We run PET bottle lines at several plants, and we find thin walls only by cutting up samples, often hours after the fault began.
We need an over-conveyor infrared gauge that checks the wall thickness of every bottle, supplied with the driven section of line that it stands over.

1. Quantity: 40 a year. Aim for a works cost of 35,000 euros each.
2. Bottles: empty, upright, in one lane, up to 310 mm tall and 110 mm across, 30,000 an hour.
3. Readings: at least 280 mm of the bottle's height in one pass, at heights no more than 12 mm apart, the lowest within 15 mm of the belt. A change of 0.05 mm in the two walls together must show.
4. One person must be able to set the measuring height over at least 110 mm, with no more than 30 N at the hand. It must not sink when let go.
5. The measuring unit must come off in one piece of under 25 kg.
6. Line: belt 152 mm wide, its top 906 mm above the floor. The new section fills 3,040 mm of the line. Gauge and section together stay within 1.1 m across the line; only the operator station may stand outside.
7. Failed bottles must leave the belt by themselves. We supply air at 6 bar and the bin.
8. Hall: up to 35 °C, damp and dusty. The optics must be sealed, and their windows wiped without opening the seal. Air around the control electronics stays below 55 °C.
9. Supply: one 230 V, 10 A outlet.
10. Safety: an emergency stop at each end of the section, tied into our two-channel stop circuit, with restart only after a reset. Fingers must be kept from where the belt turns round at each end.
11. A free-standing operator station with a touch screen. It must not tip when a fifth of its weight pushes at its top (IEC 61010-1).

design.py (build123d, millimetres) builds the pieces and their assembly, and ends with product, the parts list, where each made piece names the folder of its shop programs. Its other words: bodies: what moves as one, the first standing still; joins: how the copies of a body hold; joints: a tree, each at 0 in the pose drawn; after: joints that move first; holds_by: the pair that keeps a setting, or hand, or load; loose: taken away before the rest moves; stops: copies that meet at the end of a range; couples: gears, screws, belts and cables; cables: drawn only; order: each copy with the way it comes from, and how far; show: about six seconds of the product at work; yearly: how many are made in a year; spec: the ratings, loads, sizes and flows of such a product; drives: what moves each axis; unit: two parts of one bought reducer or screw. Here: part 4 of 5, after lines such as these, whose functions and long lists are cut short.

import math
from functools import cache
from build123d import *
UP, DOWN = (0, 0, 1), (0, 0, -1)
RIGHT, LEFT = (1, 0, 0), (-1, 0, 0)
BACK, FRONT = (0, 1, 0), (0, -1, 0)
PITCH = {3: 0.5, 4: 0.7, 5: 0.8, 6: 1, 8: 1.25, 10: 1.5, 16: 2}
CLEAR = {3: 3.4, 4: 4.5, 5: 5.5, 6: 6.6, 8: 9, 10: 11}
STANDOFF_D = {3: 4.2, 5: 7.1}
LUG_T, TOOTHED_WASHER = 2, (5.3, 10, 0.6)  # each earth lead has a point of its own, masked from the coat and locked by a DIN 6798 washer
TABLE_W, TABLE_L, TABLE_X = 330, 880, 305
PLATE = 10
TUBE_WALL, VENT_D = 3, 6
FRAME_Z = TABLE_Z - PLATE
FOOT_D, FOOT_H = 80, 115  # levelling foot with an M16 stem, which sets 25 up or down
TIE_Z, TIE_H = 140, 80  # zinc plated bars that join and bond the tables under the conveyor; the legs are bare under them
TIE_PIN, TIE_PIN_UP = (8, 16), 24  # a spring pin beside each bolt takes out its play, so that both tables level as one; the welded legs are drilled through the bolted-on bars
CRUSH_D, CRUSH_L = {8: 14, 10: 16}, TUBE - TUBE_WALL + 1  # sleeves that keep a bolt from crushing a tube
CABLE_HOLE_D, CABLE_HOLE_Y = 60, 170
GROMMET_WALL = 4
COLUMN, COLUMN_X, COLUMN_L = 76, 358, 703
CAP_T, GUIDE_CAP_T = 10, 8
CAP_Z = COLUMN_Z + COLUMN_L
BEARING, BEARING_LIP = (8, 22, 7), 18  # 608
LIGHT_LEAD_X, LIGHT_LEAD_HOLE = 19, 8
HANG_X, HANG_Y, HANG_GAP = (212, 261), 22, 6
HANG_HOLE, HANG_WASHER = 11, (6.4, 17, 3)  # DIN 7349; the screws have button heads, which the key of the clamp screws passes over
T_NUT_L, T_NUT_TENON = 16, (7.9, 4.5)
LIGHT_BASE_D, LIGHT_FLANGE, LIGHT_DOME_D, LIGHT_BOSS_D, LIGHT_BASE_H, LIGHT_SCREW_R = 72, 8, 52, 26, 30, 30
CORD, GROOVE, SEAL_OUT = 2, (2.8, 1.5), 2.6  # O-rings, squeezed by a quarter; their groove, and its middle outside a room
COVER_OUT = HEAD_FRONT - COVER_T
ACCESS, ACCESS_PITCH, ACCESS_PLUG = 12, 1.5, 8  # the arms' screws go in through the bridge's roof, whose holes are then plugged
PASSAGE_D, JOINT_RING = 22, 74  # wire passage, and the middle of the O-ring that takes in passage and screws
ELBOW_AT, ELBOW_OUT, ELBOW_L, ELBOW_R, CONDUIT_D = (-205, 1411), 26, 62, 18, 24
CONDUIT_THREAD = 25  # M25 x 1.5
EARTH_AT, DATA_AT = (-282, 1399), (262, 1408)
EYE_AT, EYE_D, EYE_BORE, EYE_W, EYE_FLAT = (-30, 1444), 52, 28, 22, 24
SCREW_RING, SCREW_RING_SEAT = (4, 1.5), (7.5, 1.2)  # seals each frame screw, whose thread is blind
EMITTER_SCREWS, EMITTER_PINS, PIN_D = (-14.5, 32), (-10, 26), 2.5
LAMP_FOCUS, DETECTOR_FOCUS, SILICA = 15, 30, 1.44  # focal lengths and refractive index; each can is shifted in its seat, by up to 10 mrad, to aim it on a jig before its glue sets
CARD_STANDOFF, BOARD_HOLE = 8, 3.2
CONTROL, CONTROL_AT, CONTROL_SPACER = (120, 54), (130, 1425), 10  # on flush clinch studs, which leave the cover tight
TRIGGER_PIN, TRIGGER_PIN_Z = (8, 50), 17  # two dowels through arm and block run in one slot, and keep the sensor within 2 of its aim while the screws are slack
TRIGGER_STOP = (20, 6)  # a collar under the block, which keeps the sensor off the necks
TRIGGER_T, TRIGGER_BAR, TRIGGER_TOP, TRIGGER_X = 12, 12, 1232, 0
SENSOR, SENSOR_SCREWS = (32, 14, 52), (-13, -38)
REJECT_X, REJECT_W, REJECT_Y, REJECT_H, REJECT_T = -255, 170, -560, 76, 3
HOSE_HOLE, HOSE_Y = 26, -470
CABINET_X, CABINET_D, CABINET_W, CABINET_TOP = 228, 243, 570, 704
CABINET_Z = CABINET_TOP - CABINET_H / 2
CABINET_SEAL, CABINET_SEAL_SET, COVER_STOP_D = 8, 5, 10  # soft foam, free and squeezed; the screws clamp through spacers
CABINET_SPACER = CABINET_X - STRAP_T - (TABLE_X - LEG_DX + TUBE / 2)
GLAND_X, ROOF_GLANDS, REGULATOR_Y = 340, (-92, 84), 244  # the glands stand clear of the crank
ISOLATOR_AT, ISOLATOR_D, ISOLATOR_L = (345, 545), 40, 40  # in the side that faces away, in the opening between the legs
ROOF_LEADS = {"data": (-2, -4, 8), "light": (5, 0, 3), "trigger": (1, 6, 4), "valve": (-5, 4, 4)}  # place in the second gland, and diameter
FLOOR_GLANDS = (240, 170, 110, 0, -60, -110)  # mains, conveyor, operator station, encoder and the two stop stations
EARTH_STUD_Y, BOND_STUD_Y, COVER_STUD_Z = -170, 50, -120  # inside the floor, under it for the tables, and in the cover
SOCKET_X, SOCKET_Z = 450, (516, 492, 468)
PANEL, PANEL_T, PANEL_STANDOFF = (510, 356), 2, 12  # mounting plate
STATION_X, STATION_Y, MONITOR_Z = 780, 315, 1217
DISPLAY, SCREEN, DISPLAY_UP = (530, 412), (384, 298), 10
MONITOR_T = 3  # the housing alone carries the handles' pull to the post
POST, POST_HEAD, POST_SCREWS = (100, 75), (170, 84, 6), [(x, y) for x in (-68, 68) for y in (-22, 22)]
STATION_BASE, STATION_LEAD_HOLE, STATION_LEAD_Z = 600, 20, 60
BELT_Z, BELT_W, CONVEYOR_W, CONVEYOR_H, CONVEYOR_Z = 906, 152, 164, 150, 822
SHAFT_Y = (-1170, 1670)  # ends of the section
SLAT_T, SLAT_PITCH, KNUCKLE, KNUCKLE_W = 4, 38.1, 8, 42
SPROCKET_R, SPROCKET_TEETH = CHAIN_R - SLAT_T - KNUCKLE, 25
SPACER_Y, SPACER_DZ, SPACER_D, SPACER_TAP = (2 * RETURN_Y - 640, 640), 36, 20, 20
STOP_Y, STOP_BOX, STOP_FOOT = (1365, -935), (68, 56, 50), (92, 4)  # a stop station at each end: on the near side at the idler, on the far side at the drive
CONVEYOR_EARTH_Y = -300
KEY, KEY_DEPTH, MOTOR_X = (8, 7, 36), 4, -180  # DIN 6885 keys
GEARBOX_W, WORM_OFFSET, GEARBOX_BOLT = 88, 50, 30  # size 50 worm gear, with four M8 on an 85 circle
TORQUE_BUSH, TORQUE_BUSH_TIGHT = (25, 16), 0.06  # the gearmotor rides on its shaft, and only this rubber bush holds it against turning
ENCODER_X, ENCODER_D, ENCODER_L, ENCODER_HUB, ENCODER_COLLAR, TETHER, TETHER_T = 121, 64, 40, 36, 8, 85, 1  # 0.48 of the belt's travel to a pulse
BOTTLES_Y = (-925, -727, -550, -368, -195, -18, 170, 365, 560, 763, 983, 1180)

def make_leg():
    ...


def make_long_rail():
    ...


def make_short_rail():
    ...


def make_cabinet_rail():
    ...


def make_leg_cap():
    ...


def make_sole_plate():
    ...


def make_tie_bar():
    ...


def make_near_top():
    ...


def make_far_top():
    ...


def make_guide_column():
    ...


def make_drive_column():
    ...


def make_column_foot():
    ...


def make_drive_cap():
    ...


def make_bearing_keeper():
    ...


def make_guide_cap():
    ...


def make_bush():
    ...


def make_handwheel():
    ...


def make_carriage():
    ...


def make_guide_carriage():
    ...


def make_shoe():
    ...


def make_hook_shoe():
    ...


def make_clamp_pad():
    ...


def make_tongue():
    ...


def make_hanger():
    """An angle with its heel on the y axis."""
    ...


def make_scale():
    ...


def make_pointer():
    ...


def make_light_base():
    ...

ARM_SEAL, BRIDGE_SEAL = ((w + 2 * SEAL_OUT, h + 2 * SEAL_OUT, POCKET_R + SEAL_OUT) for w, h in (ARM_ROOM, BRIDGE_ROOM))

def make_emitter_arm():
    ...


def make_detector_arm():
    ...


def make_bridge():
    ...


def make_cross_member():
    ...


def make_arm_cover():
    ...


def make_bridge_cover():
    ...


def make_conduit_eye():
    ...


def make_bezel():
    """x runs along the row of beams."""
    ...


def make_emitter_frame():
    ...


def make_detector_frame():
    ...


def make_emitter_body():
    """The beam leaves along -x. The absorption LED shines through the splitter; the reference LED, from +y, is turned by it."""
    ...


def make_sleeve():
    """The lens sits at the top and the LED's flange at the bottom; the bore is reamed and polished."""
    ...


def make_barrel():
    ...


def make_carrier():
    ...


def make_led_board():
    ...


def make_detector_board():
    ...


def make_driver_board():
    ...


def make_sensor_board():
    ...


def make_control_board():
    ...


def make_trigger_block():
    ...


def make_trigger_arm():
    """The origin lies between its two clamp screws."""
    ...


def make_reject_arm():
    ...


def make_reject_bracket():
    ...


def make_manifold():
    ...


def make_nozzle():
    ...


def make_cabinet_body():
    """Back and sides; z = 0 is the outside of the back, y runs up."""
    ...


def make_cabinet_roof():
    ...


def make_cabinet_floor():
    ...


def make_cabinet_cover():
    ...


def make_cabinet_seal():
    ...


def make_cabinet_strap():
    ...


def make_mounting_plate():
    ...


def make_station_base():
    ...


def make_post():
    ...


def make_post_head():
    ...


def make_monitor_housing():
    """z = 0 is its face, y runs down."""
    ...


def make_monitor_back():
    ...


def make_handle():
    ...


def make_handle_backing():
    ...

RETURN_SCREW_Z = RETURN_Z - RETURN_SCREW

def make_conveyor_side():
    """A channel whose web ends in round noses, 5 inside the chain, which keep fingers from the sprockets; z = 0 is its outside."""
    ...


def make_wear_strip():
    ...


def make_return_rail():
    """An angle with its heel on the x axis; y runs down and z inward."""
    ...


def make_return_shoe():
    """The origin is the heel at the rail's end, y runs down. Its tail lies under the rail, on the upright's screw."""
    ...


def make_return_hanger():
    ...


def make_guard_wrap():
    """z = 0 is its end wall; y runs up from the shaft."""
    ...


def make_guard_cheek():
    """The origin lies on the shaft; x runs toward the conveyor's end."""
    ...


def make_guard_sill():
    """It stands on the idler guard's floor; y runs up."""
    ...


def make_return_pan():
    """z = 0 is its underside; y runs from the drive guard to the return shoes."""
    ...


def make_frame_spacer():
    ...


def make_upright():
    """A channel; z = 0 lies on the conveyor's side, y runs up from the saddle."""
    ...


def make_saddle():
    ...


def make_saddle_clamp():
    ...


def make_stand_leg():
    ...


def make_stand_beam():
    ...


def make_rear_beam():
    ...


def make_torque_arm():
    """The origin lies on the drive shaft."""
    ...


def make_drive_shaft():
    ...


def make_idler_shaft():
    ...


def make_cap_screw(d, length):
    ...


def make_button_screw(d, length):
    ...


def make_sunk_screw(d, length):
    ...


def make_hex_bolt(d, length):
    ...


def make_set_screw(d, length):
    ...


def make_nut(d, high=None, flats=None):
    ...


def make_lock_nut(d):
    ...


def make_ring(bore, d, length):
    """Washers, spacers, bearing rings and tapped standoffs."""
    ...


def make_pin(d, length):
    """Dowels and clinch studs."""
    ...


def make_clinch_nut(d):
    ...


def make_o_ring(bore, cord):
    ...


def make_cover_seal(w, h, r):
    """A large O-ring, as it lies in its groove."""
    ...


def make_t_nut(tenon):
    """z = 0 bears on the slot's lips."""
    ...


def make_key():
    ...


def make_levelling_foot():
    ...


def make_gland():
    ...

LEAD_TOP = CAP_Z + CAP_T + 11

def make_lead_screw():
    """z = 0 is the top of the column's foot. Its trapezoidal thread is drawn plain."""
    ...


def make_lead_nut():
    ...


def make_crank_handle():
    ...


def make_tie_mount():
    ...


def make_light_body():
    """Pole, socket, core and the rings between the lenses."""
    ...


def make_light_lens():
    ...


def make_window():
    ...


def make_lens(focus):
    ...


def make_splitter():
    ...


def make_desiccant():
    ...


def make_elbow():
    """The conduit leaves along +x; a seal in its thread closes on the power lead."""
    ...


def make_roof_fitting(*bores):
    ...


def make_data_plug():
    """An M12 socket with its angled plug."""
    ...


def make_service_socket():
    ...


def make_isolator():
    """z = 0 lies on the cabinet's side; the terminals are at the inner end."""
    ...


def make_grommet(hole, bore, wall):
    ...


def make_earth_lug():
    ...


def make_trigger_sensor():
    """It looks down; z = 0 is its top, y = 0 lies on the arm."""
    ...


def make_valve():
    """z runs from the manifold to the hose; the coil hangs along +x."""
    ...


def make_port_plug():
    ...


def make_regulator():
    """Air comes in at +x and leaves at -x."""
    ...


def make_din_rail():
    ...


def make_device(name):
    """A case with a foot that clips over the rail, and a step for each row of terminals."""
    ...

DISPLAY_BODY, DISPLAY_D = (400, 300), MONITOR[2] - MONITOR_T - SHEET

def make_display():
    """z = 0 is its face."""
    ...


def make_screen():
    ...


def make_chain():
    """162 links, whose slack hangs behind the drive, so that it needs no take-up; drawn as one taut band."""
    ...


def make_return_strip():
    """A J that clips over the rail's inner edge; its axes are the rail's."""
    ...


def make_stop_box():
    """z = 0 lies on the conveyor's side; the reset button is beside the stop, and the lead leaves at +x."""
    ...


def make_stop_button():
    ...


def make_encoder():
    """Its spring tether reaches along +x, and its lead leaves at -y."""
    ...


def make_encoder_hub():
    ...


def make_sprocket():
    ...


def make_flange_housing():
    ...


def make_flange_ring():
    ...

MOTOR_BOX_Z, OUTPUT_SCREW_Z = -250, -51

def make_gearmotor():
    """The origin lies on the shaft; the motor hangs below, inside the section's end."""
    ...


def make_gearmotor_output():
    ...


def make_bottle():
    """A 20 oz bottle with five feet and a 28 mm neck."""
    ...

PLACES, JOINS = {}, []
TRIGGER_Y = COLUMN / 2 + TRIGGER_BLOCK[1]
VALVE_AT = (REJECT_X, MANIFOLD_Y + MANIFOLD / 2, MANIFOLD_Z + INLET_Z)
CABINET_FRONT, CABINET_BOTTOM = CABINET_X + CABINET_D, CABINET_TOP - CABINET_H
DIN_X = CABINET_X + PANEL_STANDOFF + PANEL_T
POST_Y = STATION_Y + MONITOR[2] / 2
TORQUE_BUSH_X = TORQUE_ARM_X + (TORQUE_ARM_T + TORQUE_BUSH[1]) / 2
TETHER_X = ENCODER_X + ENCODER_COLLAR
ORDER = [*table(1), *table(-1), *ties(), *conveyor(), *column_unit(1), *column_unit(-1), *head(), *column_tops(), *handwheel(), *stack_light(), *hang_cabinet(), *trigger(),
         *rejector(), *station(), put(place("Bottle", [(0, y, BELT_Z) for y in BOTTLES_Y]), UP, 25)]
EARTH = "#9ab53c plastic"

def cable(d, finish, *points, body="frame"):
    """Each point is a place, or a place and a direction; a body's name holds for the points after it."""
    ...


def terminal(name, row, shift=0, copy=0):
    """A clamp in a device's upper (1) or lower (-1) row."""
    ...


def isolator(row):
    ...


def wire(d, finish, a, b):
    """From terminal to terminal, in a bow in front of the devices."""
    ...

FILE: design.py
def outer_cables():
    mouth = (ELBOW_AT[0] + ELBOW_L, COVER_OUT - ELBOW_OUT, ELBOW_AT[1])
    roof = lambda k, dx=0, dy=0, dz=0: (GLAND_X + dx, ROOF_GLANDS[k] + dy, CABINET_TOP + dz)
    floor = lambda k, dz=0: (GLAND_X, FLOOR_GLANDS[k], CABINET_BOTTOM + dz)
    light_x, motor_box = COLUMN_X + LIGHT_LEAD_X, (MOTOR_X - 82, SHAFT_Y[0] + 40 + WORM_OFFSET, CONVEYOR_Z + MOTOR_BOX_Z + 40)
    stop = lambda s, k: (s * (CONVEYOR_W + STOP_BOX[2]) / 2, STOP_Y[k] - s * (STOP_BOX[0] / 2 + 14), CONVEYOR_Z)

    def entry(lead, end, bow):
        """Down through the gland with four bores to a terminal."""
        dx, dy, _ = ROOF_LEADS[lead]
        return (roof(1, dx, dy, 34), DOWN), (roof(1, dx, dy, -16), DOWN), ((bow, (end[1] + ROOF_GLANDS[1]) / 2, end[2] + 22), (0, math.copysign(1, end[1] - ROOF_GLANDS[1]), -0.4)), (end, LEFT)

    def from_floor(k, end):
        """Up through a gland in the floor, and in front of the devices to a terminal."""
        return (floor(k, -90), UP), (floor(k, 14), UP), ((GLAND_X + 60, FLOOR_GLANDS[k], CABINET_BOTTOM + 110), UP), ((GLAND_X + 60, end[1], end[2] - 45), UP), (end, LEFT)

    def under_conveyor(shift):
        """Down the far table's leg, along the tie bar and up between the cabinet and its rails."""
        y, z = -TABLE_L / 2 - 4 - shift, TIE_Z + TIE_H / 2 + 4
        return ((-172, y, 700), DOWN), ((-172, y, z + 60), DOWN), ((-110, y, z), RIGHT), ((200, y, z), RIGHT), ((236 + shift, -410, z), BACK), ((216, -290 + shift, z), BACK), ((216, -230 + shift, z + 70), UP), ((216, -230 + shift, 660), UP)

    return [  # the conduit is tied under the eye; it, the data lead and the trigger's lead have slack for their whole travel
        cable(CONDUIT_D, "black plastic", "head", (mouth, RIGHT), ((EYE_AT[0], mouth[1], EYE_AT[1] - (EYE_D + CONDUIT_D) / 2), RIGHT), ((190, -82, 1423), RIGHT), "frame",
              ((376, -86, 1215), DOWN), ((366, -130, 960), (-0.05, -0.4, -1)), ((358, -163, 875), DOWN), (roof(0, dz=30), DOWN)),
        cable(8, "black plastic", "head", ((DATA_AT[0] + 26, COVER_OUT - 11, DATA_AT[1]), RIGHT), "frame", ((342, -68, 1290), DOWN), ((346, -72, 1130), DOWN),
              ((338, -135, 955), (-0.05, -0.4, -1)), ((341, -178, 875), DOWN), ((305, -165, 775), (-0.5, 0.4, -1)), ((262, -70, 722), BACK), ((258, 73, 745), (0.1, 1, 0.5)), ((298, 123, 785), RIGHT),
              *entry("data", terminal("Computer", 1, 12), 370)),
        cable(4, EARTH, ((EARTH_AT[0] + 12, COVER_OUT - 3.5, EARTH_AT[1] - 21), (0.5, 0, -0.866)), ((-217, -60, 1336), RIGHT),
              ((mouth[0] - 14, mouth[1], mouth[2] - 17), (0.4, 0, 1)), body="head"),
        cable(3, "grey plastic", ((COLUMN_X, 0, CAP_Z + CAP_T + LIGHT_BASE_H), DOWN), ((COLUMN_X, 0, LEAD_TOP + 8), DOWN), ((COLUMN_X + 8, 0, LEAD_TOP + 2), (1, 0, -0.2)), ((light_x, 0, CAP_Z + CAP_T), DOWN),
              ((light_x, 0, FRAME_Z), DOWN),
              ((light_x, 20, FRAME_Z - 14), BACK), ((light_x - 6, 60, FRAME_Z - 18), (0, 1, -0.4)), ((light_x - 20, 90, FRAME_Z - 75), DOWN), *entry("light", terminal("Computer", 1, 4), 350)),
        cable(4, "black plastic", ((TRIGGER_X + SENSOR[0] / 2, TRIGGER_Y - 7, TRIGGER_TOP - 16), RIGHT), ((90, TRIGGER_Y - 3, TRIGGER_TOP - 5), RIGHT), ((300, TRIGGER_Y - 3, TRIGGER_TOP - 5), RIGHT),
              ((COLUMN_X - 10, 44, TRIGGER_TOP - 70), DOWN), ((COLUMN_X - 10, 44, 960), DOWN), ((COLUMN_X - 10, 110, 900), BACK), ((COLUMN_X - 10, CABLE_HOLE_Y - 12, 875), DOWN),
              ((COLUMN_X, 198, 790), DOWN), ((380, 158, 725), FRONT), ((365, 113, 785), (-1, -1, 0)), *entry("trigger", terminal("Computer", 1, 28), 360)),
        cable(4, "black plastic", ((REJECT_X, VALVE_AT[1] + 27, VALVE_AT[2] - 30), BACK), ((REJECT_X - 5, HOSE_Y - 4, 890), DOWN), ((REJECT_X - 5, HOSE_Y - 4, 860), DOWN),
              *under_conveyor(0), ((216, -120, 760), BACK), ((290, 88, 775), RIGHT), *entry("valve", terminal("Relay", 1), 340)),
        cable(6, "black plastic", ((REJECT_X, VALVE_AT[1] + 38, VALVE_AT[2]), BACK), ((REJECT_X + 3, HOSE_Y + 4, 920), DOWN), ((REJECT_X + 3, HOSE_Y + 4, 860), DOWN),
              *under_conveyor(7), ((216, -120, 750), BACK), ((250, 190, 720), BACK),
              ((GLAND_X - 26, REGULATOR_Y, CABINET_TOP + 16), RIGHT)),  # air hose
        cable(8, "black plastic", ((GLAND_X, 900, 4), FRONT), ((GLAND_X, 430, 4), FRONT), ((GLAND_X + 52, 345, 110), UP), ((GLAND_X + 56, 360, 640), UP),
              ((GLAND_X + 56, REGULATOR_Y + 36, CABINET_TOP + 16), FRONT), ((GLAND_X + 26, REGULATOR_Y, CABINET_TOP + 16), LEFT)),  # the plant's air
        cable(4, EARTH, ((GLAND_X - 24, BOND_STUD_Y, CABINET_BOTTOM - 3.5), LEFT), ((GLAND_X - 60, 130, 235), BACK), ((TABLE_X, 380, 186), BACK), ((TABLE_X, TABLE_L / 2 - 3.5, TIE_Z + 24), DOWN)),
        cable(4, EARTH, ((CONVEYOR_W / 2 + 3.5, CONVEYOR_EARTH_Y, CONVEYOR_Z - 24), DOWN), ((110, -330, 640), DOWN), ((110, -330, 225), DOWN), ((170, -330, 175), RIGHT),
              ((TABLE_X, -380, 186), FRONT), ((TABLE_X, 3.5 - TABLE_L / 2, TIE_Z + 24), DOWN)),
        cable(6, "grey plastic", ((ENCODER_X + ENCODER_L - 14, SHAFT_Y[0], CONVEYOR_Z - ENCODER_D / 2 - 12), DOWN), ((150, -1120, 300), DOWN), ((240, -950, 3), BACK), ((305, -480, 3), BACK),
              ((325, -200, 3), BACK), *from_floor(3, terminal("Computer", -1, 28))),
        cable(6, "black plastic", (stop(1, 0), FRONT), ((91, 1220, RETURN_SCREW_Z + 10), FRONT), ((91, 560, RETURN_SCREW_Z + 10), FRONT),  # tied along the conveyor's lower edge
              ((150, 460, 660), DOWN), ((150, 460, 80), DOWN), ((250, 470, 3), RIGHT), ((290, 380, 3), FRONT), ((370, 60, 3), FRONT), *from_floor(4, terminal("Safety relay", -1, 16))),
        cable(6, "grey plastic", (stop(-1, 1), BACK), ((-115, -830, 700), DOWN), ((-105, -830, 200), DOWN), ((0, -780, 3), RIGHT), ((260, -520, 3), BACK), ((290, -300, 3), BACK),
              *from_floor(5, terminal("Safety relay", -1, 8))),
        cable(8, "black rubber", ((GLAND_X - 30, 900, 4), FRONT), ((GLAND_X - 30, 350, 4), FRONT), (floor(0, -90), UP), (floor(0, 14), UP),
              ((ISOLATOR_AT[0], 232, CABINET_Z - 30), UP), ((ISOLATOR_AT[0], 205, ISOLATOR_AT[1] - 50), UP), (isolator(-1), BACK)),
        cable(8, "black rubber", (motor_box, BACK), ((motor_box[0], -1000, 300), DOWN), ((-150, -850, 4), BACK), ((0, -300, 4), BACK), ((250, 120, 4), (1, 0.5, 0)),
              (floor(1, -90), UP), (floor(1, 14), UP), ((GLAND_X + 30, FLOOR_GLANDS[1] - 20, CABINET_BOTTOM + 42), (1, -1, 0)), ((GLAND_X + 80, FLOOR_GLANDS[1] - 20, CABINET_BOTTOM + 55), (1, 1, 0.3)),
              ((GLAND_X + 60, FLOOR_GLANDS[1] + 12, CABINET_BOTTOM + 67), LEFT), (terminal("Inverter", -1, 12), LEFT)),
        cable(8, "black rubber", ((STATION_X, POST_Y, MONITOR_Z + DISPLAY_UP - DISPLAY_BODY[1] / 2), DOWN), ((STATION_X, POST_Y, STATION_LEAD_Z + 28), DOWN), ((STATION_X, POST_Y + 28, STATION_LEAD_Z), BACK),
              ((STATION_X, POST_Y + POST[1] / 2 + 4, STATION_LEAD_Z), BACK),
              ((STATION_X - 100, POST_Y + 150, 20), LEFT), ((STATION_X - STATION_BASE / 2, POST_Y + 150, 16), LEFT), ((GLAND_X + 80, POST_Y + 140, 4), (-1, -0.4, 0)),
              ((GLAND_X + 25, 400, 4), FRONT), ((GLAND_X + 20, 220, 4), FRONT), (floor(2, -90), UP), (floor(2, 20), UP),
              ((GLAND_X + 20, FLOOR_GLANDS[2], CABINET_Z - 40), UP), (terminal("Computer", -1, 36), LEFT)),
        cable(9, "black plastic", (roof(0, dz=30), DOWN), (roof(0, dz=-20), DOWN), (terminal("Terminal strip", 1, 4), LEFT)),
    ]


def cabinet_wires():
    runs = [(("Breaker", -1), ("Mains filter", -1)), (("Mains filter", 1, 8), ("Supply 24 V", -1, -8)),
            (("Supply 24 V", -1, 8), ("Supply 5 V", -1, -8)), (("Supply 5 V", -1, 8), ("Inverter", -1, -12)), (("Supply 24 V", 1), ("Terminal strip", -1, -12)),
            (("Supply 5 V", 1), ("Terminal strip", -1, 12)), (("Terminal strip", -1, 36), ("Computer", -1, -36)), (("Relay", -1), ("Computer", -1, -20)),
            (("Relay", -1, 0, 1), ("Computer", -1, -4)), (("Safety relay", -1, -16), ("Inverter", 1)), (("Safety relay", -1), ("Relay", -1, -4)), (("Safety relay", 1, 8), ("Terminal strip", 1, -36)),
            (("Computer", -1, 20), ("Inverter", 1, 24)), (("Safety relay", 1, 16), ("Computer", 1, -36))]
    earths = [(("Earth bar", 1, -32), ("Terminal strip", -1, -36)), (("Earth bar", -1, -8), ("Mains filter", -1, 16)), (("Earth bar", -1), ("Supply 24 V", -1, 16)),
              (("Earth bar", -1, 8), ("Supply 5 V", -1, 16)), (("Earth bar", -1, 24), ("Inverter", -1, -32))]
    lug, cover_lug = (GLAND_X, EARTH_STUD_Y + 24, CABINET_BOTTOM + 5), (CABINET_FRONT + CABINET_SEAL_SET - 3.5, EARTH_STUD_Y, CABINET_Z + COVER_STUD_Z - 24)
    sockets = [cable(4, "grey plastic", ((SOCKET_X, 10 - CABINET_W / 2, z), BACK), ((SOCKET_X - 40, end[1] - 20, (z + end[2]) / 2), (-1, 1, 1)), (end, LEFT))
               for z, end in zip(SOCKET_Z, (terminal("Safety relay", 1, -8), terminal("Relay", 1, 0, 1), terminal("Computer", -1, 12)))]

    def earth(a, b):
        """Straight out from the low bar, past its taller neighbours."""
        bow = DIN_X + 160
        return cable(3, EARTH, (a, RIGHT), ((bow - 30, *a[1:]), RIGHT), ((bow, (a[1] + b[1]) / 2, (a[2] + b[2]) / 2), tuple(Vector(0, b[1] - a[1], b[2] - a[2]).normalized())),
                     ((bow - 30, *b[1:]), LEFT), (b, LEFT))

    return [wire(4, "grey plastic", terminal(*a), terminal(*b)) for a, b in runs] + [earth(terminal(*a), terminal(*b)) for a, b in earths] + sockets + [
        cable(6, "grey plastic", (isolator(1), FRONT), ((GLAND_X + 80, 0, CABINET_Z), (0, -1, -0.3)), ((GLAND_X + 30, -150, CABINET_Z - 45), (-1, -1, -0.2)), (terminal("Breaker", 1), LEFT)),
        cable(3, EARTH, (isolator(0), FRONT), ((GLAND_X + 70, 140, CABINET_Z), (0, -1, -1.5)), ((GLAND_X + 20, 92, CABINET_Z - 71), LEFT), (terminal("Earth bar", 1, 16), LEFT)),
        cable(3, EARTH, (lug, BACK), ((GLAND_X + 45, -110, CABINET_BOTTOM + 12), (0.3, 1, 0)), ((GLAND_X + 60, 10, CABINET_BOTTOM + 60), (0, 1, 1)),
              ((GLAND_X + 20, 44, CABINET_Z - 109), LEFT), (terminal("Earth bar", -1, -32), LEFT)),
        cable(3, EARTH, (terminal("Earth bar", -1, -24), RIGHT), ((GLAND_X + 20, 52, CABINET_Z - 109), RIGHT), ((GLAND_X + 95, 20, CABINET_BOTTOM + 25), FRONT),
              ((GLAND_X + 95, -100, CABINET_BOTTOM + 25), FRONT), (cover_lug, UP))]  # long enough to set the cover down


if __name__ == "__main__":
    assembly = Compound(children=[
        *[p * make_leg() for p in PLACES["Leg"]],  # Leg
        *[p * make_long_rail() for p in PLACES["Long rail"]],  # Long rail
        *[p * make_short_rail() for p in PLACES["Short rail"]],  # Short rail
        *[p * make_cabinet_rail() for p in PLACES["Cabinet rail"]],  # Cabinet rail
        *[p * make_leg_cap() for p in PLACES["Leg cap"]],  # Leg cap
        *[p * make_sole_plate() for p in PLACES["Sole plate"]],  # Sole plate
        *[p * make_tie_bar() for p in PLACES["Tie bar"]],  # Tie bar
        *[p * make_near_top() for p in PLACES["Near top"]],  # Near top
        *[p * make_far_top() for p in PLACES["Far top"]],  # Far top
        *[p * make_drive_column() for p in PLACES["Drive column"]],  # Drive column
        *[p * make_guide_column() for p in PLACES["Guide column"]],  # Guide column
        *[p * make_column_foot() for p in PLACES["Column foot"]],  # Column foot
        *[p * make_drive_cap() for p in PLACES["Drive cap"]],  # Drive cap
        *[p * make_bearing_keeper() for p in PLACES["Bearing keeper"]],  # Bearing keeper
        *[p * make_guide_cap() for p in PLACES["Guide cap"]],  # Guide cap
        *[p * make_bush() for p in PLACES["Bush"]],  # Bush
        *[p * make_handwheel() for p in PLACES["Handwheel"]],  # Handwheel
        *[p * make_carriage() for p in PLACES["Carriage"]],  # Carriage
        *[p * make_guide_carriage() for p in PLACES["Guide carriage"]],  # Guide carriage
        *[p * make_shoe() for p in PLACES["Shoe"]],  # Shoe
        *[p * make_hook_shoe() for p in PLACES["Hook shoe"]],  # Hook shoe
        *[p * make_clamp_pad() for p in PLACES["Clamp pad"]],  # Clamp pad
        *[p * make_tongue() for p in PLACES["Tongue"]],  # Tongue
        *[p * make_hanger() for p in PLACES["Hanger"]],  # Hanger
        *[p * make_scale() for p in PLACES["Scale"]],  # Scale
        *[p * make_pointer() for p in PLACES["Pointer"]],  # Pointer
        *[p * make_light_base() for p in PLACES["Light base"]],  # Light base
        *[p * make_emitter_arm() for p in PLACES["Emitter arm"]],  # Emitter arm
        *[p * make_detector_arm() for p in PLACES["Detector arm"]],  # Detector arm
        *[p * make_bridge() for p in PLACES["Bridge"]],  # Bridge
        *[p * make_cross_member() for p in PLACES["Cross member"]],  # Cross member
        *[p * make_arm_cover() for p in PLACES["Arm cover"]],  # Arm cover
        *[p * make_bridge_cover() for p in PLACES["Bridge cover"]],  # Bridge cover
        *[p * make_conduit_eye() for p in PLACES["Conduit eye"]],  # Conduit eye
        *[p * make_bezel() for p in PLACES["Bezel"]],  # Bezel
        *[p * make_emitter_frame() for p in PLACES["Emitter frame"]],  # Emitter frame
        *[p * make_detector_frame() for p in PLACES["Detector frame"]],  # Detector frame
        *[p * make_emitter_body() for p in PLACES["Emitter body"]],  # Emitter body
        *[p * make_sleeve() for p in PLACES["Sleeve"]],  # Sleeve
        *[p * make_barrel() for p in PLACES["Barrel"]],  # Barrel
        *[p * make_carrier() for p in PLACES["Carrier"]],  # Carrier
        *[p * make_led_board() for p in PLACES["Absorption LED board"]],  # Absorption LED board
        *[p * make_led_board() for p in PLACES["Reference LED board"]],  # Reference LED board
        *[p * make_detector_board() for p in PLACES["Detector board"]],  # Detector board
        *[p * make_driver_board() for p in PLACES["Driver board"]],  # Driver board
        *[p * make_sensor_board() for p in PLACES["Sensor board"]],  # Sensor board
        *[p * make_control_board() for p in PLACES["Control board"]],  # Control board
        *[p * make_trigger_block() for p in PLACES["Trigger block"]],  # Trigger block
        *[p * make_trigger_arm() for p in PLACES["Trigger arm"]],  # Trigger arm
        *[p * make_reject_arm() for p in PLACES["Reject arm"]],  # Reject arm
        *[p * make_reject_bracket() for p in PLACES["Reject bracket"]],  # Reject bracket
        *[p * make_manifold() for p in PLACES["Manifold"]],  # Manifold
        *[p * make_nozzle() for p in PLACES["Nozzle"]],  # Nozzle
        *[p * make_cabinet_body() for p in PLACES["Cabinet body"]],  # Cabinet body
        *[p * make_cabinet_roof() for p in PLACES["Cabinet roof"]],  # Cabinet roof
        *[p * make_cabinet_floor() for p in PLACES["Cabinet floor"]],  # Cabinet floor
        *[p * make_cabinet_cover() for p in PLACES["Cabinet cover"]],  # Cabinet cover
        *[p * make_cabinet_seal() for p in PLACES["Cabinet seal"]],  # Cabinet seal
        *[p * make_cabinet_strap() for p in PLACES["Cabinet strap"]],  # Cabinet strap
        *[p * make_mounting_plate() for p in PLACES["Mounting plate"]],  # Mounting plate
        *[p * make_station_base() for p in PLACES["Station base"]],  # Station base
        *[p * make_post() for p in PLACES["Post"]],  # Post
        *[p * make_post_head() for p in PLACES["Post head"]],  # Post head
        *[p * make_monitor_housing() for p in PLACES["Monitor housing"]],  # Monitor housing
        *[p * make_monitor_back() for p in PLACES["Monitor back"]],  # Monitor back
        *[p * make_handle() for p in PLACES["Handle"]],  # Handle
        *[p * make_handle_backing() for p in PLACES["Handle backing"]],  # Handle backing
        *[p * make_conveyor_side() for p in PLACES["Conveyor side"]],  # Conveyor side
        *[p * make_wear_strip() for p in PLACES["Wear strip"]],  # Wear strip
        *[p * make_return_rail() for p in PLACES["Return rail"]],  # Return rail
        *[p * make_return_shoe() for p in PLACES["Return shoe"]],  # Return shoe
        *[p * make_return_hanger() for p in PLACES["Return hanger"]],  # Return hanger
        *[p * make_guard_wrap() for p in PLACES["Guard wrap"]],  # Guard wrap
        *[p * make_guard_cheek() for p in PLACES["Guard cheek"]],  # Guard cheek
        *[p * make_guard_sill() for p in PLACES["Guard sill"]],  # Guard sill
        *[p * make_return_pan() for p in PLACES["Return pan"]],  # Return pan
        *[p * make_frame_spacer() for p in PLACES["Frame spacer"]],  # Frame spacer
        *[p * make_upright() for p in PLACES["Upright"]],  # Upright
        *[p * make_saddle() for p in PLACES["Saddle"]],  # Saddle
        *[p * make_saddle_clamp() for p in PLACES["Saddle clamp"]],  # Saddle clamp
        *[p * make_stand_leg() for p in PLACES["Stand leg"]],  # Stand leg
        *[p * make_stand_beam() for p in PLACES["Stand beam"]],  # Stand beam
        *[p * make_rear_beam() for p in PLACES["Rear beam"]],  # Rear beam
        *[p * make_torque_arm() for p in PLACES["Torque arm"]],  # Torque arm
        *[p * make_leg_cap() for p in PLACES["Stand cap"]],  # Stand cap
        *[p * make_sole_plate() for p in PLACES["Stand sole"]],  # Stand sole
        *[p * make_drive_shaft() for p in PLACES["Drive shaft"]],  # Drive shaft
        *[p * make_idler_shaft() for p in PLACES["Idler shaft"]],  # Idler shaft
        *[p * make_sunk_screw(8, 20) for p in PLACES["Top screw"]],  # Top screw
        *[p * make_hex_bolt(10, 90) for p in PLACES["Tie bolt"]],  # Tie bolt
        *[p * make_sunk_screw(8, 25) for p in PLACES["Column screw"]],  # Column screw
        *[p * make_button_screw(4, 12) for p in PLACES["Keeper screw"]],  # Keeper screw
        *[p * make_cap_screw(4, 16) for p in PLACES["Light screw"]],  # Light screw
        *[p * make_sunk_screw(4, 20) for p in PLACES["Shoe screw"]],  # Shoe screw
        *[p * make_sunk_screw(4, 16) for p in PLACES["Carriage screw"]],  # Carriage screw
        *[p * make_cap_screw(8, 16) for p in PLACES["Hanger screw"]],  # Hanger screw
        *[p * make_cap_screw(8, 30) for p in PLACES["Clamp screw"]],  # Clamp screw
        *[p * make_sunk_screw(4, 40) for p in PLACES["Tongue screw"]],  # Tongue screw
        *[p * make_cap_screw(4, 40) for p in PLACES["Notch screw"]],  # Notch screw
        *[p * make_button_screw(3, 8) for p in PLACES["Pointer screw"]],  # Pointer screw
        *[p * make_cap_screw(10, 25) for p in PLACES["Foot screw"]],  # Foot screw
        *[p * make_set_screw(5, 8) for p in PLACES["Handwheel screw"]],  # Handwheel screw
        *[p * make_cap_screw(3, 12) for p in PLACES["Emitter screw"]],  # Emitter screw
        *[p * make_button_screw(3, 6) for p in PLACES["Card screw"]],  # Card screw
        *[p * make_button_screw(3, 20) for p in PLACES["Desiccant screw"]],  # Desiccant screw
        *[p * make_button_screw(3, 8) for p in PLACES["Carrier screw"]],  # Carrier screw
        *[p * make_set_screw(3, 6) for p in PLACES["Barrel screw"]],  # Barrel screw
        *[p * make_button_screw(4, 12) for p in PLACES["Eye screw"]],  # Eye screw
        *[p * make_cap_screw(6, 20) for p in PLACES["Arm screw"]],  # Arm screw
        *[p * make_cap_screw(4, 16) for p in PLACES["Cross screw"]],  # Cross screw
        *[p * make_button_screw(4, 16) for p in PLACES["Frame screw"]],  # Frame screw
        *[p * make_button_screw(3, 8) for p in PLACES["Cover screw"]],  # Cover screw
        *[p * make_button_screw(6, 25) for p in PLACES["Hang screw"]],  # Hang screw
        *[p * make_button_screw(4, 20) for p in PLACES["Sensor screw"]],  # Sensor screw
        *[p * make_cap_screw(8, 55) for p in PLACES["Trigger screw"]],  # Trigger screw
        *[p * make_cap_screw(8, 16) for p in PLACES["Trigger stop screw"]],  # Trigger stop screw
        *[p * make_cap_screw(6, 12) for p in PLACES["Bracket screw"]],  # Bracket screw
        *[p * make_button_screw(5, 12) for p in PLACES["Manifold screw"]],  # Manifold screw
        *[p * make_cap_screw(8, 20) for p in PLACES["Reject screw"]],  # Reject screw
        *[p * make_button_screw(4, 6) for p in PLACES["Rail screw"]],  # Rail screw
        *[p * make_button_screw(5, 12) for p in PLACES["Panel screw"]],  # Panel screw
        *[p * make_button_screw(5, 12) for p in PLACES["Cabinet screw"]],  # Cabinet screw
        *[p * make_hex_bolt(8, 100) for p in PLACES["Cabinet bolt"]],  # Cabinet bolt
        *[p * make_button_screw(6, 12) for p in PLACES["Handle screw"]],  # Handle screw
        *[p * make_cap_screw(5, 8) for p in PLACES["Earth screw"]],  # Earth screw
        *[p * make_button_screw(4, 8) for p in PLACES["Back screw"]],  # Back screw
        *[p * make_button_screw(4, 10) for p in PLACES["VESA screw"]],  # VESA screw
        *[p * make_cap_screw(5, 12) for p in PLACES["Post screw"]],  # Post screw
        *[p * make_hex_bolt(8, 80) for p in PLACES["Saddle bolt"]],  # Saddle bolt
        *[p * make_button_screw(8, 16) for p in PLACES["Spacer screw"]],  # Spacer screw
        *[p * make_button_screw(3, 6) for p in PLACES["Strip screw"]],  # Strip screw
        *[p * make_hex_bolt(8, 16) for p in PLACES["Gearbox bolt"]],  # Gearbox bolt
        *[p * make_hex_bolt(8, 80) for p in PLACES["Torque bolt"]],  # Torque bolt
        *[p * make_hex_bolt(8, 20) for p in PLACES["Support bolt"]],  # Support bolt
        *[p * make_button_screw(6, 16) for p in PLACES["Return screw"]],  # Return screw
        *[p * make_button_screw(6, 30) for p in PLACES["Return shoe screw"]],  # Return shoe screw
        *[p * make_button_screw(5, 8) for p in PLACES["Guard screw"]],  # Guard screw
        *[p * make_button_screw(6, 10) for p in PLACES["Stop box screw"]],  # Stop box screw
        *[p * make_cap_screw(5, 55) for p in PLACES["Tether screw"]],  # Tether screw
        *[p * make_set_screw(6, 12) for p in PLACES["Sprocket screw"]],  # Sprocket screw
        *[p * make_hex_bolt(10, 30) for p in PLACES["Flange bolt"]],  # Flange bolt
        *[p * make_set_screw(6, 6) for p in PLACES["Ring screw"]],  # Ring screw
        *[p * make_set_screw(6, 8) for p in PLACES["Output screw"]],  # Output screw
        *[p * make_set_screw(4, 5) for p in PLACES["Encoder screw"]],  # Encoder screw
        *[p * make_nut(16) for p in PLACES["Foot nut"]],  # Foot nut
        *[p * make_nut(10) for p in PLACES["Tie nut"]],  # Tie nut
        *[p * make_lock_nut(10) for p in PLACES["Flange nut"]],  # Flange nut
        *[p * make_lock_nut(6) for p in PLACES["Return nut"]],  # Return nut
        *[p * make_nut(8) for p in PLACES["Cabinet nut"]],  # Cabinet nut
        *[p * make_nut(5) for p in PLACES["Earth nut"]],  # Earth nut
        *[p * make_lock_nut(8) for p in PLACES["Bearing nut"]],  # Bearing nut
        *[p * make_ring(13.1, *BEARING[1:]) for p in PLACES["Bearing outer ring"]],  # Bearing outer ring
        *[p * make_ring(BEARING[0], 12.5, BEARING[2]) for p in PLACES["Bearing inner ring"]],  # Bearing inner ring
        *[p * make_pin(PIN_D, 10) for p in PLACES["Emitter pin"]],  # Emitter pin
        *[p * make_pin(4, 12) for p in PLACES["Frame dowel"]],  # Frame dowel
        *[p * make_pin(6, 12) for p in PLACES["Arm dowel"]],  # Arm dowel
        *[p * make_pin(*TRIGGER_PIN) for p in PLACES["Trigger pin"]],  # Trigger pin
        *[p * make_o_ring(JOINT_RING - CORD, CORD) for p in PLACES["O-ring"]],  # O-ring
        *[p * make_o_ring(*SCREW_RING) for p in PLACES["Screw ring"]],  # Screw ring
        *[p * make_ring(3, STANDOFF_D[3], CARD_STANDOFF) for p in PLACES["Card standoff"]],  # Card standoff
        *[p * make_ring(5, STANDOFF_D[5], PANEL_STANDOFF) for p in PLACES["Panel standoff"]],  # Panel standoff
        *[p * make_pin(3, 8) for p in PLACES["Control stud"]],  # Control stud
        *[p * make_pin(5, 16) for p in PLACES["Earth stud"]],  # Earth stud
        *[p * make_clinch_nut(4) for p in PLACES["Clinch nut M4"]],  # Clinch nut M4
        *[p * make_clinch_nut(5) for p in PLACES["Clinch nut M5"]],  # Clinch nut M5
        *[p * make_gland() for p in PLACES["Gland"]],  # Gland
        *[p * make_levelling_foot() for p in PLACES["Levelling foot"]],  # Levelling foot
        *[p * make_ring(TIE_PIN[0] - 3, *TIE_PIN) for p in PLACES["Tie pin"]],  # Tie pin
        *[p * make_t_nut(T_NUT_TENON[1]) for p in PLACES["Clamp T-nut"]],  # Clamp T-nut
        *[p * make_t_nut(2) for p in PLACES["Trigger T-nut"]],  # Trigger T-nut
        *[p * make_lead_screw() for p in PLACES["Lead screw"]],  # Lead screw
        *[p * make_lead_nut() for p in PLACES["Lead nut"]],  # Lead nut
        *[p * make_crank_handle() for p in PLACES["Crank handle"]],  # Crank handle
        *[p * make_light_body() for p in PLACES["Light body"]],  # Light body
        *[p * make_light_lens() for p in PLACES["Green lens"]],  # Green lens
        *[p * make_light_lens() for p in PLACES["Amber lens"]],  # Amber lens
        *[p * make_light_lens() for p in PLACES["Red lens"]],  # Red lens
        *[p * make_window() for p in PLACES["Window"]],  # Window
        *[p * make_lens(LAMP_FOCUS) for p in PLACES["Lens"]],  # Lens
        *[p * make_lens(DETECTOR_FOCUS) for p in PLACES["Focusing lens"]],  # Focusing lens
        *[p * make_cover_seal(*ARM_SEAL) for p in PLACES["Arm seal"]],  # Arm seal
        *[p * make_cover_seal(*BRIDGE_SEAL) for p in PLACES["Bridge seal"]],  # Bridge seal
        *[p * make_ring(4.1, 7, 1) for p in PLACES["Sealing washer"]],  # Sealing washer
        *[p * make_set_screw(ACCESS, ACCESS_PLUG) for p in PLACES["Access plug"]],  # Access plug
        *[p * make_nut(3, CONTROL_SPACER, 5.5) for p in PLACES["Control standoff"]],  # Control standoff
        *[p * make_tie_mount() for p in PLACES["Tie mount"]],  # Tie mount
        *[p * make_splitter() for p in PLACES["Splitter"]],  # Splitter
        *[p * make_desiccant() for p in PLACES["Desiccant"]],  # Desiccant
        *[p * make_elbow() for p in PLACES["Elbow"]],  # Elbow
        *[p * make_roof_fitting((0, 0, 19)) for p in PLACES["Conduit fitting"]],  # Conduit fitting
        *[p * make_roof_fitting(*ROOF_LEADS.values()) for p in PLACES["Lead gland"]],  # Lead gland
        *[p * make_nut(CONDUIT_THREAD, 6) for p in PLACES["Conduit nut"]],  # Conduit nut
        *[p * make_nut(16, 5, 20) for p in PLACES["Gland nut"]],  # Gland nut
        *[p * make_nut(12, 4, 15) for p in PLACES["Socket nut"]],  # Socket nut
        *[p * make_data_plug() for p in PLACES["Data plug"]],  # Data plug
        *[p * make_service_socket() for p in PLACES["Service socket"]],  # Service socket
        *[p * make_earth_lug() for p in PLACES["Earth lug"]],  # Earth lug
        *[p * make_ring(*TOOTHED_WASHER) for p in PLACES["Earth washer"]],  # Earth washer
        *[p * make_ring(CLEAR[6], 20, HANG_GAP) for p in PLACES["Hang spacer"]],  # Hang spacer
        *[p * make_ring(*HANG_WASHER) for p in PLACES["Hang washer"]],  # Hang washer
        *[p * make_ring(CLEAR[8], *TRIGGER_STOP) for p in PLACES["Trigger stop"]],  # Trigger stop
        *[p * make_ring(CLEAR[8], 22, CABINET_SPACER) for p in PLACES["Cabinet spacer"]],  # Cabinet spacer
        *[p * make_ring(CLEAR[5], COVER_STOP_D, CABINET_SEAL_SET) for p in PLACES["Cover stop"]],  # Cover stop
        *[p * make_ring(CLEAR[8], SPACER_D, -CONVEYOR_W / 2 - TORQUE_BUSH_X) for p in PLACES["Torque spacer"]],  # Torque spacer
        *[p * make_ring(CLEAR[8], *TORQUE_BUSH) for p in PLACES["Torque bush"]],  # Torque bush
        *[p * make_ring(CLEAR[5], 12, TETHER_X - CONVEYOR_W / 2) for p in PLACES["Tether spacer"]],  # Tether spacer
        *[p * make_trigger_sensor() for p in PLACES["Trigger sensor"]],  # Trigger sensor
        *[p * make_valve() for p in PLACES["Valve"]],  # Valve
        *[p * make_port_plug() for p in PLACES["Port plug"]],  # Port plug
        *[p * make_regulator() for p in PLACES["Regulator"]],  # Regulator
        *[p * make_din_rail() for p in PLACES["DIN rail"]],  # DIN rail
        *[p * make_device("Computer") for p in PLACES["Computer"]],  # Computer
        *[p * make_device("Relay") for p in PLACES["Relay"]],  # Relay
        *[p * make_device("Safety relay") for p in PLACES["Safety relay"]],  # Safety relay
        *[p * make_device("Terminal strip") for p in PLACES["Terminal strip"]],  # Terminal strip
        *[p * make_device("Earth bar") for p in PLACES["Earth bar"]],  # Earth bar
        *[p * make_isolator() for p in PLACES["Isolator"]],  # Isolator
        *[p * make_nut(ISOLATOR_D, 6, 46) for p in PLACES["Isolator nut"]],  # Isolator nut
        *[p * make_grommet(STATION_LEAD_HOLE, 9, MONITOR_T) for p in PLACES["Grommet"]],  # Grommet
        *[p * make_grommet(STATION_LEAD_HOLE, 9, TUBE_WALL) for p in PLACES["Post grommet"]],  # Post grommet
        *[p * make_grommet(CABLE_HOLE_D, CABLE_HOLE_D - 2 * GROMMET_WALL, PLATE) for p in PLACES["Table grommet"]],  # Table grommet
        *[p * make_grommet(HOSE_HOLE, HOSE_HOLE - 2 * GROMMET_WALL, PLATE) for p in PLACES["Hose grommet"]],  # Hose grommet
        *[p * make_ring(CLEAR[10], CRUSH_D[10], CRUSH_L) for p in PLACES["Tie sleeve"]],  # Tie sleeve
        *[p * make_ring(CLEAR[8], CRUSH_D[8], CRUSH_L) for p in PLACES["Cabinet sleeve"]],  # Cabinet sleeve
        *[p * make_device("Breaker") for p in PLACES["Breaker"]],  # Breaker
        *[p * make_device("Mains filter") for p in PLACES["Mains filter"]],  # Mains filter
        *[p * make_device("Supply 24 V") for p in PLACES["Supply 24 V"]],  # Supply 24 V
        *[p * make_device("Supply 5 V") for p in PLACES["Supply 5 V"]],  # Supply 5 V
        *[p * make_device("Inverter") for p in PLACES["Inverter"]],  # Inverter
        *[p * make_display() for p in PLACES["Panel computer"]],  # Panel computer
        *[p * make_screen() for p in PLACES["Screen"]],  # Screen
        *[p * make_chain() for p in PLACES["Chain"]],  # Chain
        *[p * make_return_strip() for p in PLACES["Return strip"]],  # Return strip
        *[p * make_sprocket() for p in PLACES["Sprocket"]],  # Sprocket
        *[p * make_key() for p in PLACES["Key"]],  # Key
        *[p * make_flange_housing() for p in PLACES["Flange housing"]],  # Flange housing
        *[p * make_flange_ring() for p in PLACES["Flange ring"]],  # Flange ring
        *[p * make_gearmotor() for p in PLACES["Gearmotor"]],  # Gearmotor
        *[p * make_gearmotor_output() for p in PLACES["Gearmotor output"]],  # Gearmotor output
        *[p * make_encoder() for p in PLACES["Encoder"]],  # Encoder
        *[p * make_encoder_hub() for p in PLACES["Encoder hub"]],  # Encoder hub
        *[p * make_stop_box() for p in PLACES["Stop box"]],  # Stop box
        *[p * make_stop_button() for p in PLACES["Stop button"]],  # Stop button
        *[p * make_bottle() for p in PLACES["Bottle"]],  # Bottle
    ])

STEEL, STRONG_STEEL, SHEET_STEEL, ACETAL = "mild steel S235", "structural steel S355", "steel DC01", "acetal (POM)"
ALUMINIUM, SHEET_ALUMINIUM, PROFILE = "aluminium 6061-T6", "aluminium 5052-H32", "aluminium 6063-T6"
BLACK_POWDER, BLUE_POWDER, PALE_POWDER = "#272220 paint", "#7dbbd6 paint", "#e8e1d7 paint"
BLACK_ANODISED, MATT_ANODISED, SOLDER_MASK = "#362e2a anodised aluminium", "#171514 anodised aluminium", "green plastic"
BLACK_SCREW, BRIGHT_SCREW = "blackened steel", "stainless steel"


def made(folder, material, finish):
    return {"folder": folder, "material": material, "finish": finish}


def unit(name, finish, grams, *threads, **more):
    return {"bought": name, "finish": finish, "grams": grams, **({"threads": list(threads)} if threads else {}), **more}


def male(d, pitch, z0, z1):
    return {"male": True, "d": d, "pitch": pitch, "from": [0, 0, z0], "to": [0, 0, z1]}


def female(d, mouth, end, pitch=None):
    return {"male": False, "d": d, "pitch": pitch or PITCH[d], "from": list(mouth), "to": list(end)}


def every(*names):
    return [f"{name}-{k + 1}" for name in names for k in range(len(PLACES[name]))]


def within(steps, name):
    """All copies that a group of the order holds."""
    def copies(steps):
        return [c for step in steps for c in (copies(step["steps"]) if "steps" in step else step["put"]) if c[0] != "@"]
    return copies([step for step in steps if step.get("group") == name])


def turning(k):
    return [f"Sprocket-{k}", f"Sprocket screw-{k}", f"Key-{k}", *[f"{name}-{2 * k - j}" for name in ("Flange ring", "Ring screw") for j in (0, 1)]]


CHAIN_MM = math.radians(SPROCKET_R + KNUCKLE / 2)  # of travel for a degree of the drive shaft
BOTTLES = [f"bottle {k + 1}" for k in range(len(BOTTLES_Y))]

product = {
    "name": "Over-conveyor infrared wall thickness gauge for PET bottles",
    "yearly": 40,
    "pieces": {
        "Leg": made("leg", STEEL, BLACK_POWDER),
        "Long rail": made("long_rail", STEEL, BLACK_POWDER),
        "Short rail": made("short_rail", STEEL, BLACK_POWDER),
        "Cabinet rail": made("cabinet_rail", STEEL, BLACK_POWDER),
        "Leg cap": made("leg_cap", STEEL, BLACK_POWDER),
        "Sole plate": made("sole_plate", STEEL, BLACK_POWDER),
        "Tie bar": made("tie_bar", STEEL, "zinc steel"),
        "Near top": made("near_top", STEEL, BLACK_POWDER),
        "Far top": made("far_top", STEEL, BLACK_POWDER),
        "Drive column": made("drive_column", PROFILE, BLACK_ANODISED),
        "Guide column": made("guide_column", PROFILE, BLACK_ANODISED),
        "Column foot": made("column_foot", ALUMINIUM, BLACK_ANODISED),
        "Drive cap": made("drive_cap", ALUMINIUM, BLACK_ANODISED),
        "Bearing keeper": made("bearing_keeper", STRONG_STEEL, "zinc steel"),
        "Guide cap": made("guide_cap", ALUMINIUM, BLACK_ANODISED),
        "Bush": made("bush", "phosphor bronze", "phosphor bronze"),
        "Handwheel": made("handwheel", ALUMINIUM, BLACK_ANODISED),
        "Carriage": made("carriage", ALUMINIUM, BLACK_ANODISED),
        "Guide carriage": made("guide_carriage", ALUMINIUM, BLACK_ANODISED),
        "Shoe": made("shoe", ACETAL, "black plastic"),
        "Hook shoe": made("hook_shoe", ACETAL, "black plastic"),
        "Clamp pad": made("clamp_pad", ACETAL, "black plastic"),
        "Tongue": made("tongue", ALUMINIUM, BLACK_ANODISED),
        "Hanger": made("hanger", ALUMINIUM, BLACK_ANODISED),
        "Scale": made("scale", SHEET_ALUMINIUM, "aluminium"),
        "Pointer": made("pointer", SHEET_ALUMINIUM, BLACK_ANODISED),
        "Light base": made("light_base", ALUMINIUM, BLACK_ANODISED),
        "Emitter arm": made("emitter_arm", ALUMINIUM, BLACK_ANODISED),
        "Detector arm": made("detector_arm", ALUMINIUM, BLACK_ANODISED),
        "Bridge": made("bridge", ALUMINIUM, BLACK_ANODISED),
        "Cross member": made("cross_member", ALUMINIUM, BLACK_ANODISED),
        "Arm cover": made("arm_cover", SHEET_ALUMINIUM, BLACK_ANODISED),
        "Bridge cover": made("bridge_cover", SHEET_ALUMINIUM, BLACK_ANODISED),
        "Conduit eye": made("conduit_eye", ACETAL, "white plastic"),
        "Bezel": made("bezel", SHEET_ALUMINIUM, MATT_ANODISED),
        "Emitter frame": made("emitter_frame", ALUMINIUM, BLACK_ANODISED),
        "Detector frame": made("detector_frame", ALUMINIUM, BLACK_ANODISED),
        "Emitter body": made("emitter_body", ALUMINIUM, "aluminium"),
        "Sleeve": made("sleeve", ALUMINIUM, "aluminium"),
        "Barrel": made("barrel", ALUMINIUM, MATT_ANODISED),
        "Carrier": made("carrier", SHEET_ALUMINIUM, "aluminium"),
        "Absorption LED board": made("absorption_led_board", "FR4", SOLDER_MASK),
        "Reference LED board": made("reference_led_board", "FR4", SOLDER_MASK),
        "Detector board": made("detector_board", "FR4", SOLDER_MASK),
        "Driver board": made("driver_board", "FR4", SOLDER_MASK),
        "Sensor board": made("sensor_board", "FR4", SOLDER_MASK),
        "Control board": made("control_board", "FR4", SOLDER_MASK),
        "Trigger block": made("trigger_block", ALUMINIUM, BLACK_ANODISED),
        "Trigger arm": made("trigger_arm", STRONG_STEEL, BLACK_POWDER),
        "Reject arm": made("reject_arm", ALUMINIUM, "aluminium"),
        "Reject bracket": made("reject_bracket", STEEL, BLACK_POWDER),
        "Manifold": made("manifold", "brass C360", "brass"),
        "Nozzle": made("nozzle", "copper", "copper"),
        "Cabinet body": made("cabinet_body", SHEET_STEEL, PALE_POWDER),
        "Cabinet roof": made("cabinet_roof", SHEET_STEEL, PALE_POWDER),
        "Cabinet floor": made("cabinet_floor", SHEET_STEEL, PALE_POWDER),
        "Cabinet cover": made("cabinet_cover", SHEET_STEEL, PALE_POWDER),
        "Cabinet seal": made("cabinet_seal", "foam", "dark grey foam"),
        "Cabinet strap": made("cabinet_strap", STEEL, PALE_POWDER),
        "Mounting plate": made("mounting_plate", "galvanised steel DX51D", "zinc steel"),
        "Station base": made("station_base", STEEL, BLACK_POWDER),
        "Post": made("post", STEEL, BLACK_POWDER),
        "Post head": made("post_head", STEEL, BLACK_POWDER),
        "Monitor housing": made("monitor_housing", SHEET_STEEL, BLACK_POWDER),
        "Monitor back": made("monitor_back", SHEET_STEEL, BLACK_POWDER),
        "Handle": made("handle", STEEL, BLACK_POWDER),
        "Handle backing": made("handle_backing", STEEL, BLACK_POWDER),
        "Conveyor side": made("conveyor_side", STEEL, BLUE_POWDER),
        "Wear strip": made("wear_strip", "HDPE", "white plastic"),
        "Return rail": made("return_rail", STEEL, BLACK_POWDER),
        "Return shoe": made("return_shoe", "HDPE", "black plastic"),
        "Return hanger": made("return_hanger", STEEL, BLUE_POWDER),
        "Guard wrap": made("guard_wrap", SHEET_STEEL, BLUE_POWDER),
        "Guard cheek": made("guard_cheek", SHEET_STEEL, BLUE_POWDER),
        "Guard sill": made("guard_sill", SHEET_STEEL, BLUE_POWDER),
        "Return pan": made("return_pan", SHEET_STEEL, BLUE_POWDER),
        "Frame spacer": made("frame_spacer", ALUMINIUM, "aluminium"),
        "Upright": made("upright", STEEL, BLUE_POWDER),
        "Saddle": made("saddle", STEEL, BLUE_POWDER),
        "Saddle clamp": made("saddle_clamp", STEEL, BLUE_POWDER),
        "Stand leg": made("stand_leg", STEEL, BLUE_POWDER),
        "Stand beam": made("stand_beam", STEEL, BLUE_POWDER),
        "Rear beam": made("rear_beam", STEEL, BLUE_POWDER),
        "Torque arm": made("torque_arm", STEEL, "zinc steel"),
        "Stand cap": made("leg_cap", STEEL, BLUE_POWDER),
        "Stand sole": made("sole_plate", STEEL, BLUE_POWDER),
        "Drive shaft": made("drive_shaft", "stainless steel 303", "stainless steel"),
        "Idler shaft": made("idler_shaft", "stainless steel 303", "stainless steel"),
        "Top screw": {"bought": "ISO10642 M8x20", "finish": BLACK_SCREW},
        "Tie bolt": {"bought": "ISO4017 M10x90", "finish": BRIGHT_SCREW},
        "Column screw": {"bought": "ISO10642 M8x25", "finish": BLACK_SCREW},
        "Keeper screw": {"bought": "ISO7380 M4x12", "finish": BRIGHT_SCREW},
        "Light screw": {"bought": "ISO4762 M4x16", "finish": BRIGHT_SCREW},
        "Shoe screw": {"bought": "ISO10642 M4x20", "finish": BRIGHT_SCREW},
        "Carriage screw": {"bought": "ISO10642 M4x16", "finish": BRIGHT_SCREW},
        "Hanger screw": {"bought": "ISO4762 M8x16", "finish": BLACK_SCREW},
        "Clamp screw": {"bought": "ISO4762 M8x30", "finish": BLACK_SCREW},
        "Tongue screw": {"bought": "ISO10642 M4x40", "finish": BRIGHT_SCREW},
        "Notch screw": {"bought": "ISO4762 M4x40", "finish": BRIGHT_SCREW},
        "Pointer screw": {"bought": "ISO7380 M3x8", "finish": BRIGHT_SCREW},
        "Foot screw": {"bought": "ISO4762 M10x25", "finish": BRIGHT_SCREW},
        "Handwheel screw": {"bought": "ISO4026 M5x8", "finish": BRIGHT_SCREW},
        "Emitter screw": {"bought": "ISO4762 M3x12", "finish": BRIGHT_SCREW},
        "Card screw": {"bought": "ISO7380 M3x6", "finish": BRIGHT_SCREW},
        "Desiccant screw": {"bought": "ISO7380 M3x20", "finish": BRIGHT_SCREW},
        "Carrier screw": {"bought": "ISO7380 M3x8", "finish": BRIGHT_SCREW},
        "Barrel screw": {"bought": "ISO4026 M3x6", "finish": BRIGHT_SCREW},
        "Eye screw": {"bought": "ISO7380 M4x12", "finish": BRIGHT_SCREW},
        "Arm screw": {"bought": "ISO4762 M6x20", "finish": BRIGHT_SCREW},
        "Cross screw": {"bought": "ISO4762 M4x16", "finish": BRIGHT_SCREW},
        "Frame screw": {"bought": "ISO7380 M4x16", "finish": BRIGHT_SCREW},
        "Cover screw": {"bought": "ISO7380 M3x8", "finish": BRIGHT_SCREW},
        "Hang screw": {"bought": "ISO7380 M6x25", "finish": BRIGHT_SCREW},
        "Sensor screw": {"bought": "ISO7380 M4x20", "finish": BRIGHT_SCREW},
        "Trigger screw": {"bought": "ISO4762 M8x55", "finish": BLACK_SCREW},
        "Trigger stop screw": {"bought": "ISO4762 M8x16", "finish": BLACK_SCREW},
        "Bracket screw": {"bought": "ISO4762 M6x12", "finish": BRIGHT_SCREW},
        "Manifold screw": {"bought": "ISO7380 M5x12", "finish": BRIGHT_SCREW},
        "Reject screw": {"bought": "ISO4762 M8x20", "finish": BRIGHT_SCREW},
        "Rail screw": {"bought": "ISO7380 M4x6", "finish": BRIGHT_SCREW},
        "Panel screw": {"bought": "ISO7380 M5x12", "finish": BRIGHT_SCREW},
        "Cabinet screw": {"bought": "ISO7380 M5x12", "finish": BRIGHT_SCREW},
        "Cabinet bolt": {"bought": "ISO4017 M8x100", "finish": BLACK_SCREW},
        "Handle screw": {"bought": "ISO7380 M6x12", "finish": BRIGHT_SCREW},
        "Earth screw": {"bought": "ISO4762 M5x8", "finish": BRIGHT_SCREW},
        "Back screw": {"bought": "ISO7380 M4x8", "finish": BLACK_SCREW},
        "VESA screw": {"bought": "ISO7380 M4x10", "finish": BRIGHT_SCREW},
        "Post screw": {"bought": "ISO4762 M5x12", "finish": BRIGHT_SCREW},
        "Saddle bolt": {"bought": "ISO4017 M8x80", "finish": BRIGHT_SCREW},
        "Spacer screw": {"bought": "ISO7380 M8x16", "finish": BRIGHT_SCREW},
        "Strip screw": {"bought": "ISO7380 M3x6", "finish": BRIGHT_SCREW},
        "Gearbox bolt": {"bought": "ISO4017 M8x16", "finish": BRIGHT_SCREW},
        "Torque bolt": {"bought": "ISO4017 M8x80", "finish": BRIGHT_SCREW},
        "Support bolt": {"bought": "ISO4017 M8x20", "finish": BRIGHT_SCREW},
        "Return screw": {"bought": "ISO7380 M6x16", "finish": BRIGHT_SCREW},
        "Return shoe screw": {"bought": "ISO7380 M6x30", "finish": BRIGHT_SCREW},
        "Guard screw": {"bought": "ISO7380 M5x8", "finish": BRIGHT_SCREW},
        "Stop box screw": {"bought": "ISO7380 M6x10", "finish": BRIGHT_SCREW},
        "Tether screw": {"bought": "ISO4762 M5x55", "finish": BRIGHT_SCREW},
        "Sprocket screw": {"bought": "ISO4026 M6x12", "finish": BRIGHT_SCREW},
        "Flange bolt": {"bought": "ISO4017 M10x30", "finish": BRIGHT_SCREW},
        "Ring screw": {"bought": "ISO4026 M6x6", "finish": BRIGHT_SCREW},
        "Output screw": {"bought": "ISO4026 M6x8", "finish": BRIGHT_SCREW},
        "Encoder screw": {"bought": "ISO4026 M4x5", "finish": BRIGHT_SCREW},
        "Foot nut": {"bought": "ISO4032 M16"},
        "Tie nut": {"bought": "ISO4032 M10"},
        "Flange nut": {"bought": "ISO7040 M10"},
        "Return nut": {"bought": "ISO7040 M6"},
        "Cabinet nut": {"bought": "ISO4032 M8"},
        "Earth nut": {"bought": "ISO4032 M5"},
        "Bearing nut": {"bought": "ISO7040 M8"},
        "Bearing outer ring": {"bought": "BEARING 608"},
        "Bearing inner ring": {"bought": "BEARING 608"},
        "Emitter pin": {"bought": "ISO2338 2.5x10"},
        "Frame dowel": {"bought": "ISO2338 4x12"},
        "Arm dowel": {"bought": "ISO2338 6x12"},
        "Trigger pin": {"bought": "ISO2338 8x50"},
        "O-ring": {"bought": "ORING 72x2"},
        "Screw ring": {"bought": "ORING 4x1.5"},
        "Card standoff": {"bought": "STANDOFF M3x8"},
        "Panel standoff": {"bought": "STANDOFF M5x12"},
        "Control stud": {"bought": "STUD M3x8"},
        "Earth stud": {"bought": "STUD M5x16"},
        "Clinch nut M4": {"bought": "CLINCH M4"},
        "Clinch nut M5": {"bought": "CLINCH M5"},
        "Gland": {"bought": "GLAND M16"},
        "Levelling foot": unit("levelling foot M16, 80 pad", "zinc steel", 330, male(16, 2, 28, FOOT_H)),
        "Tie pin": unit("spring pin ISO 8752 8x16", "steel", 4),
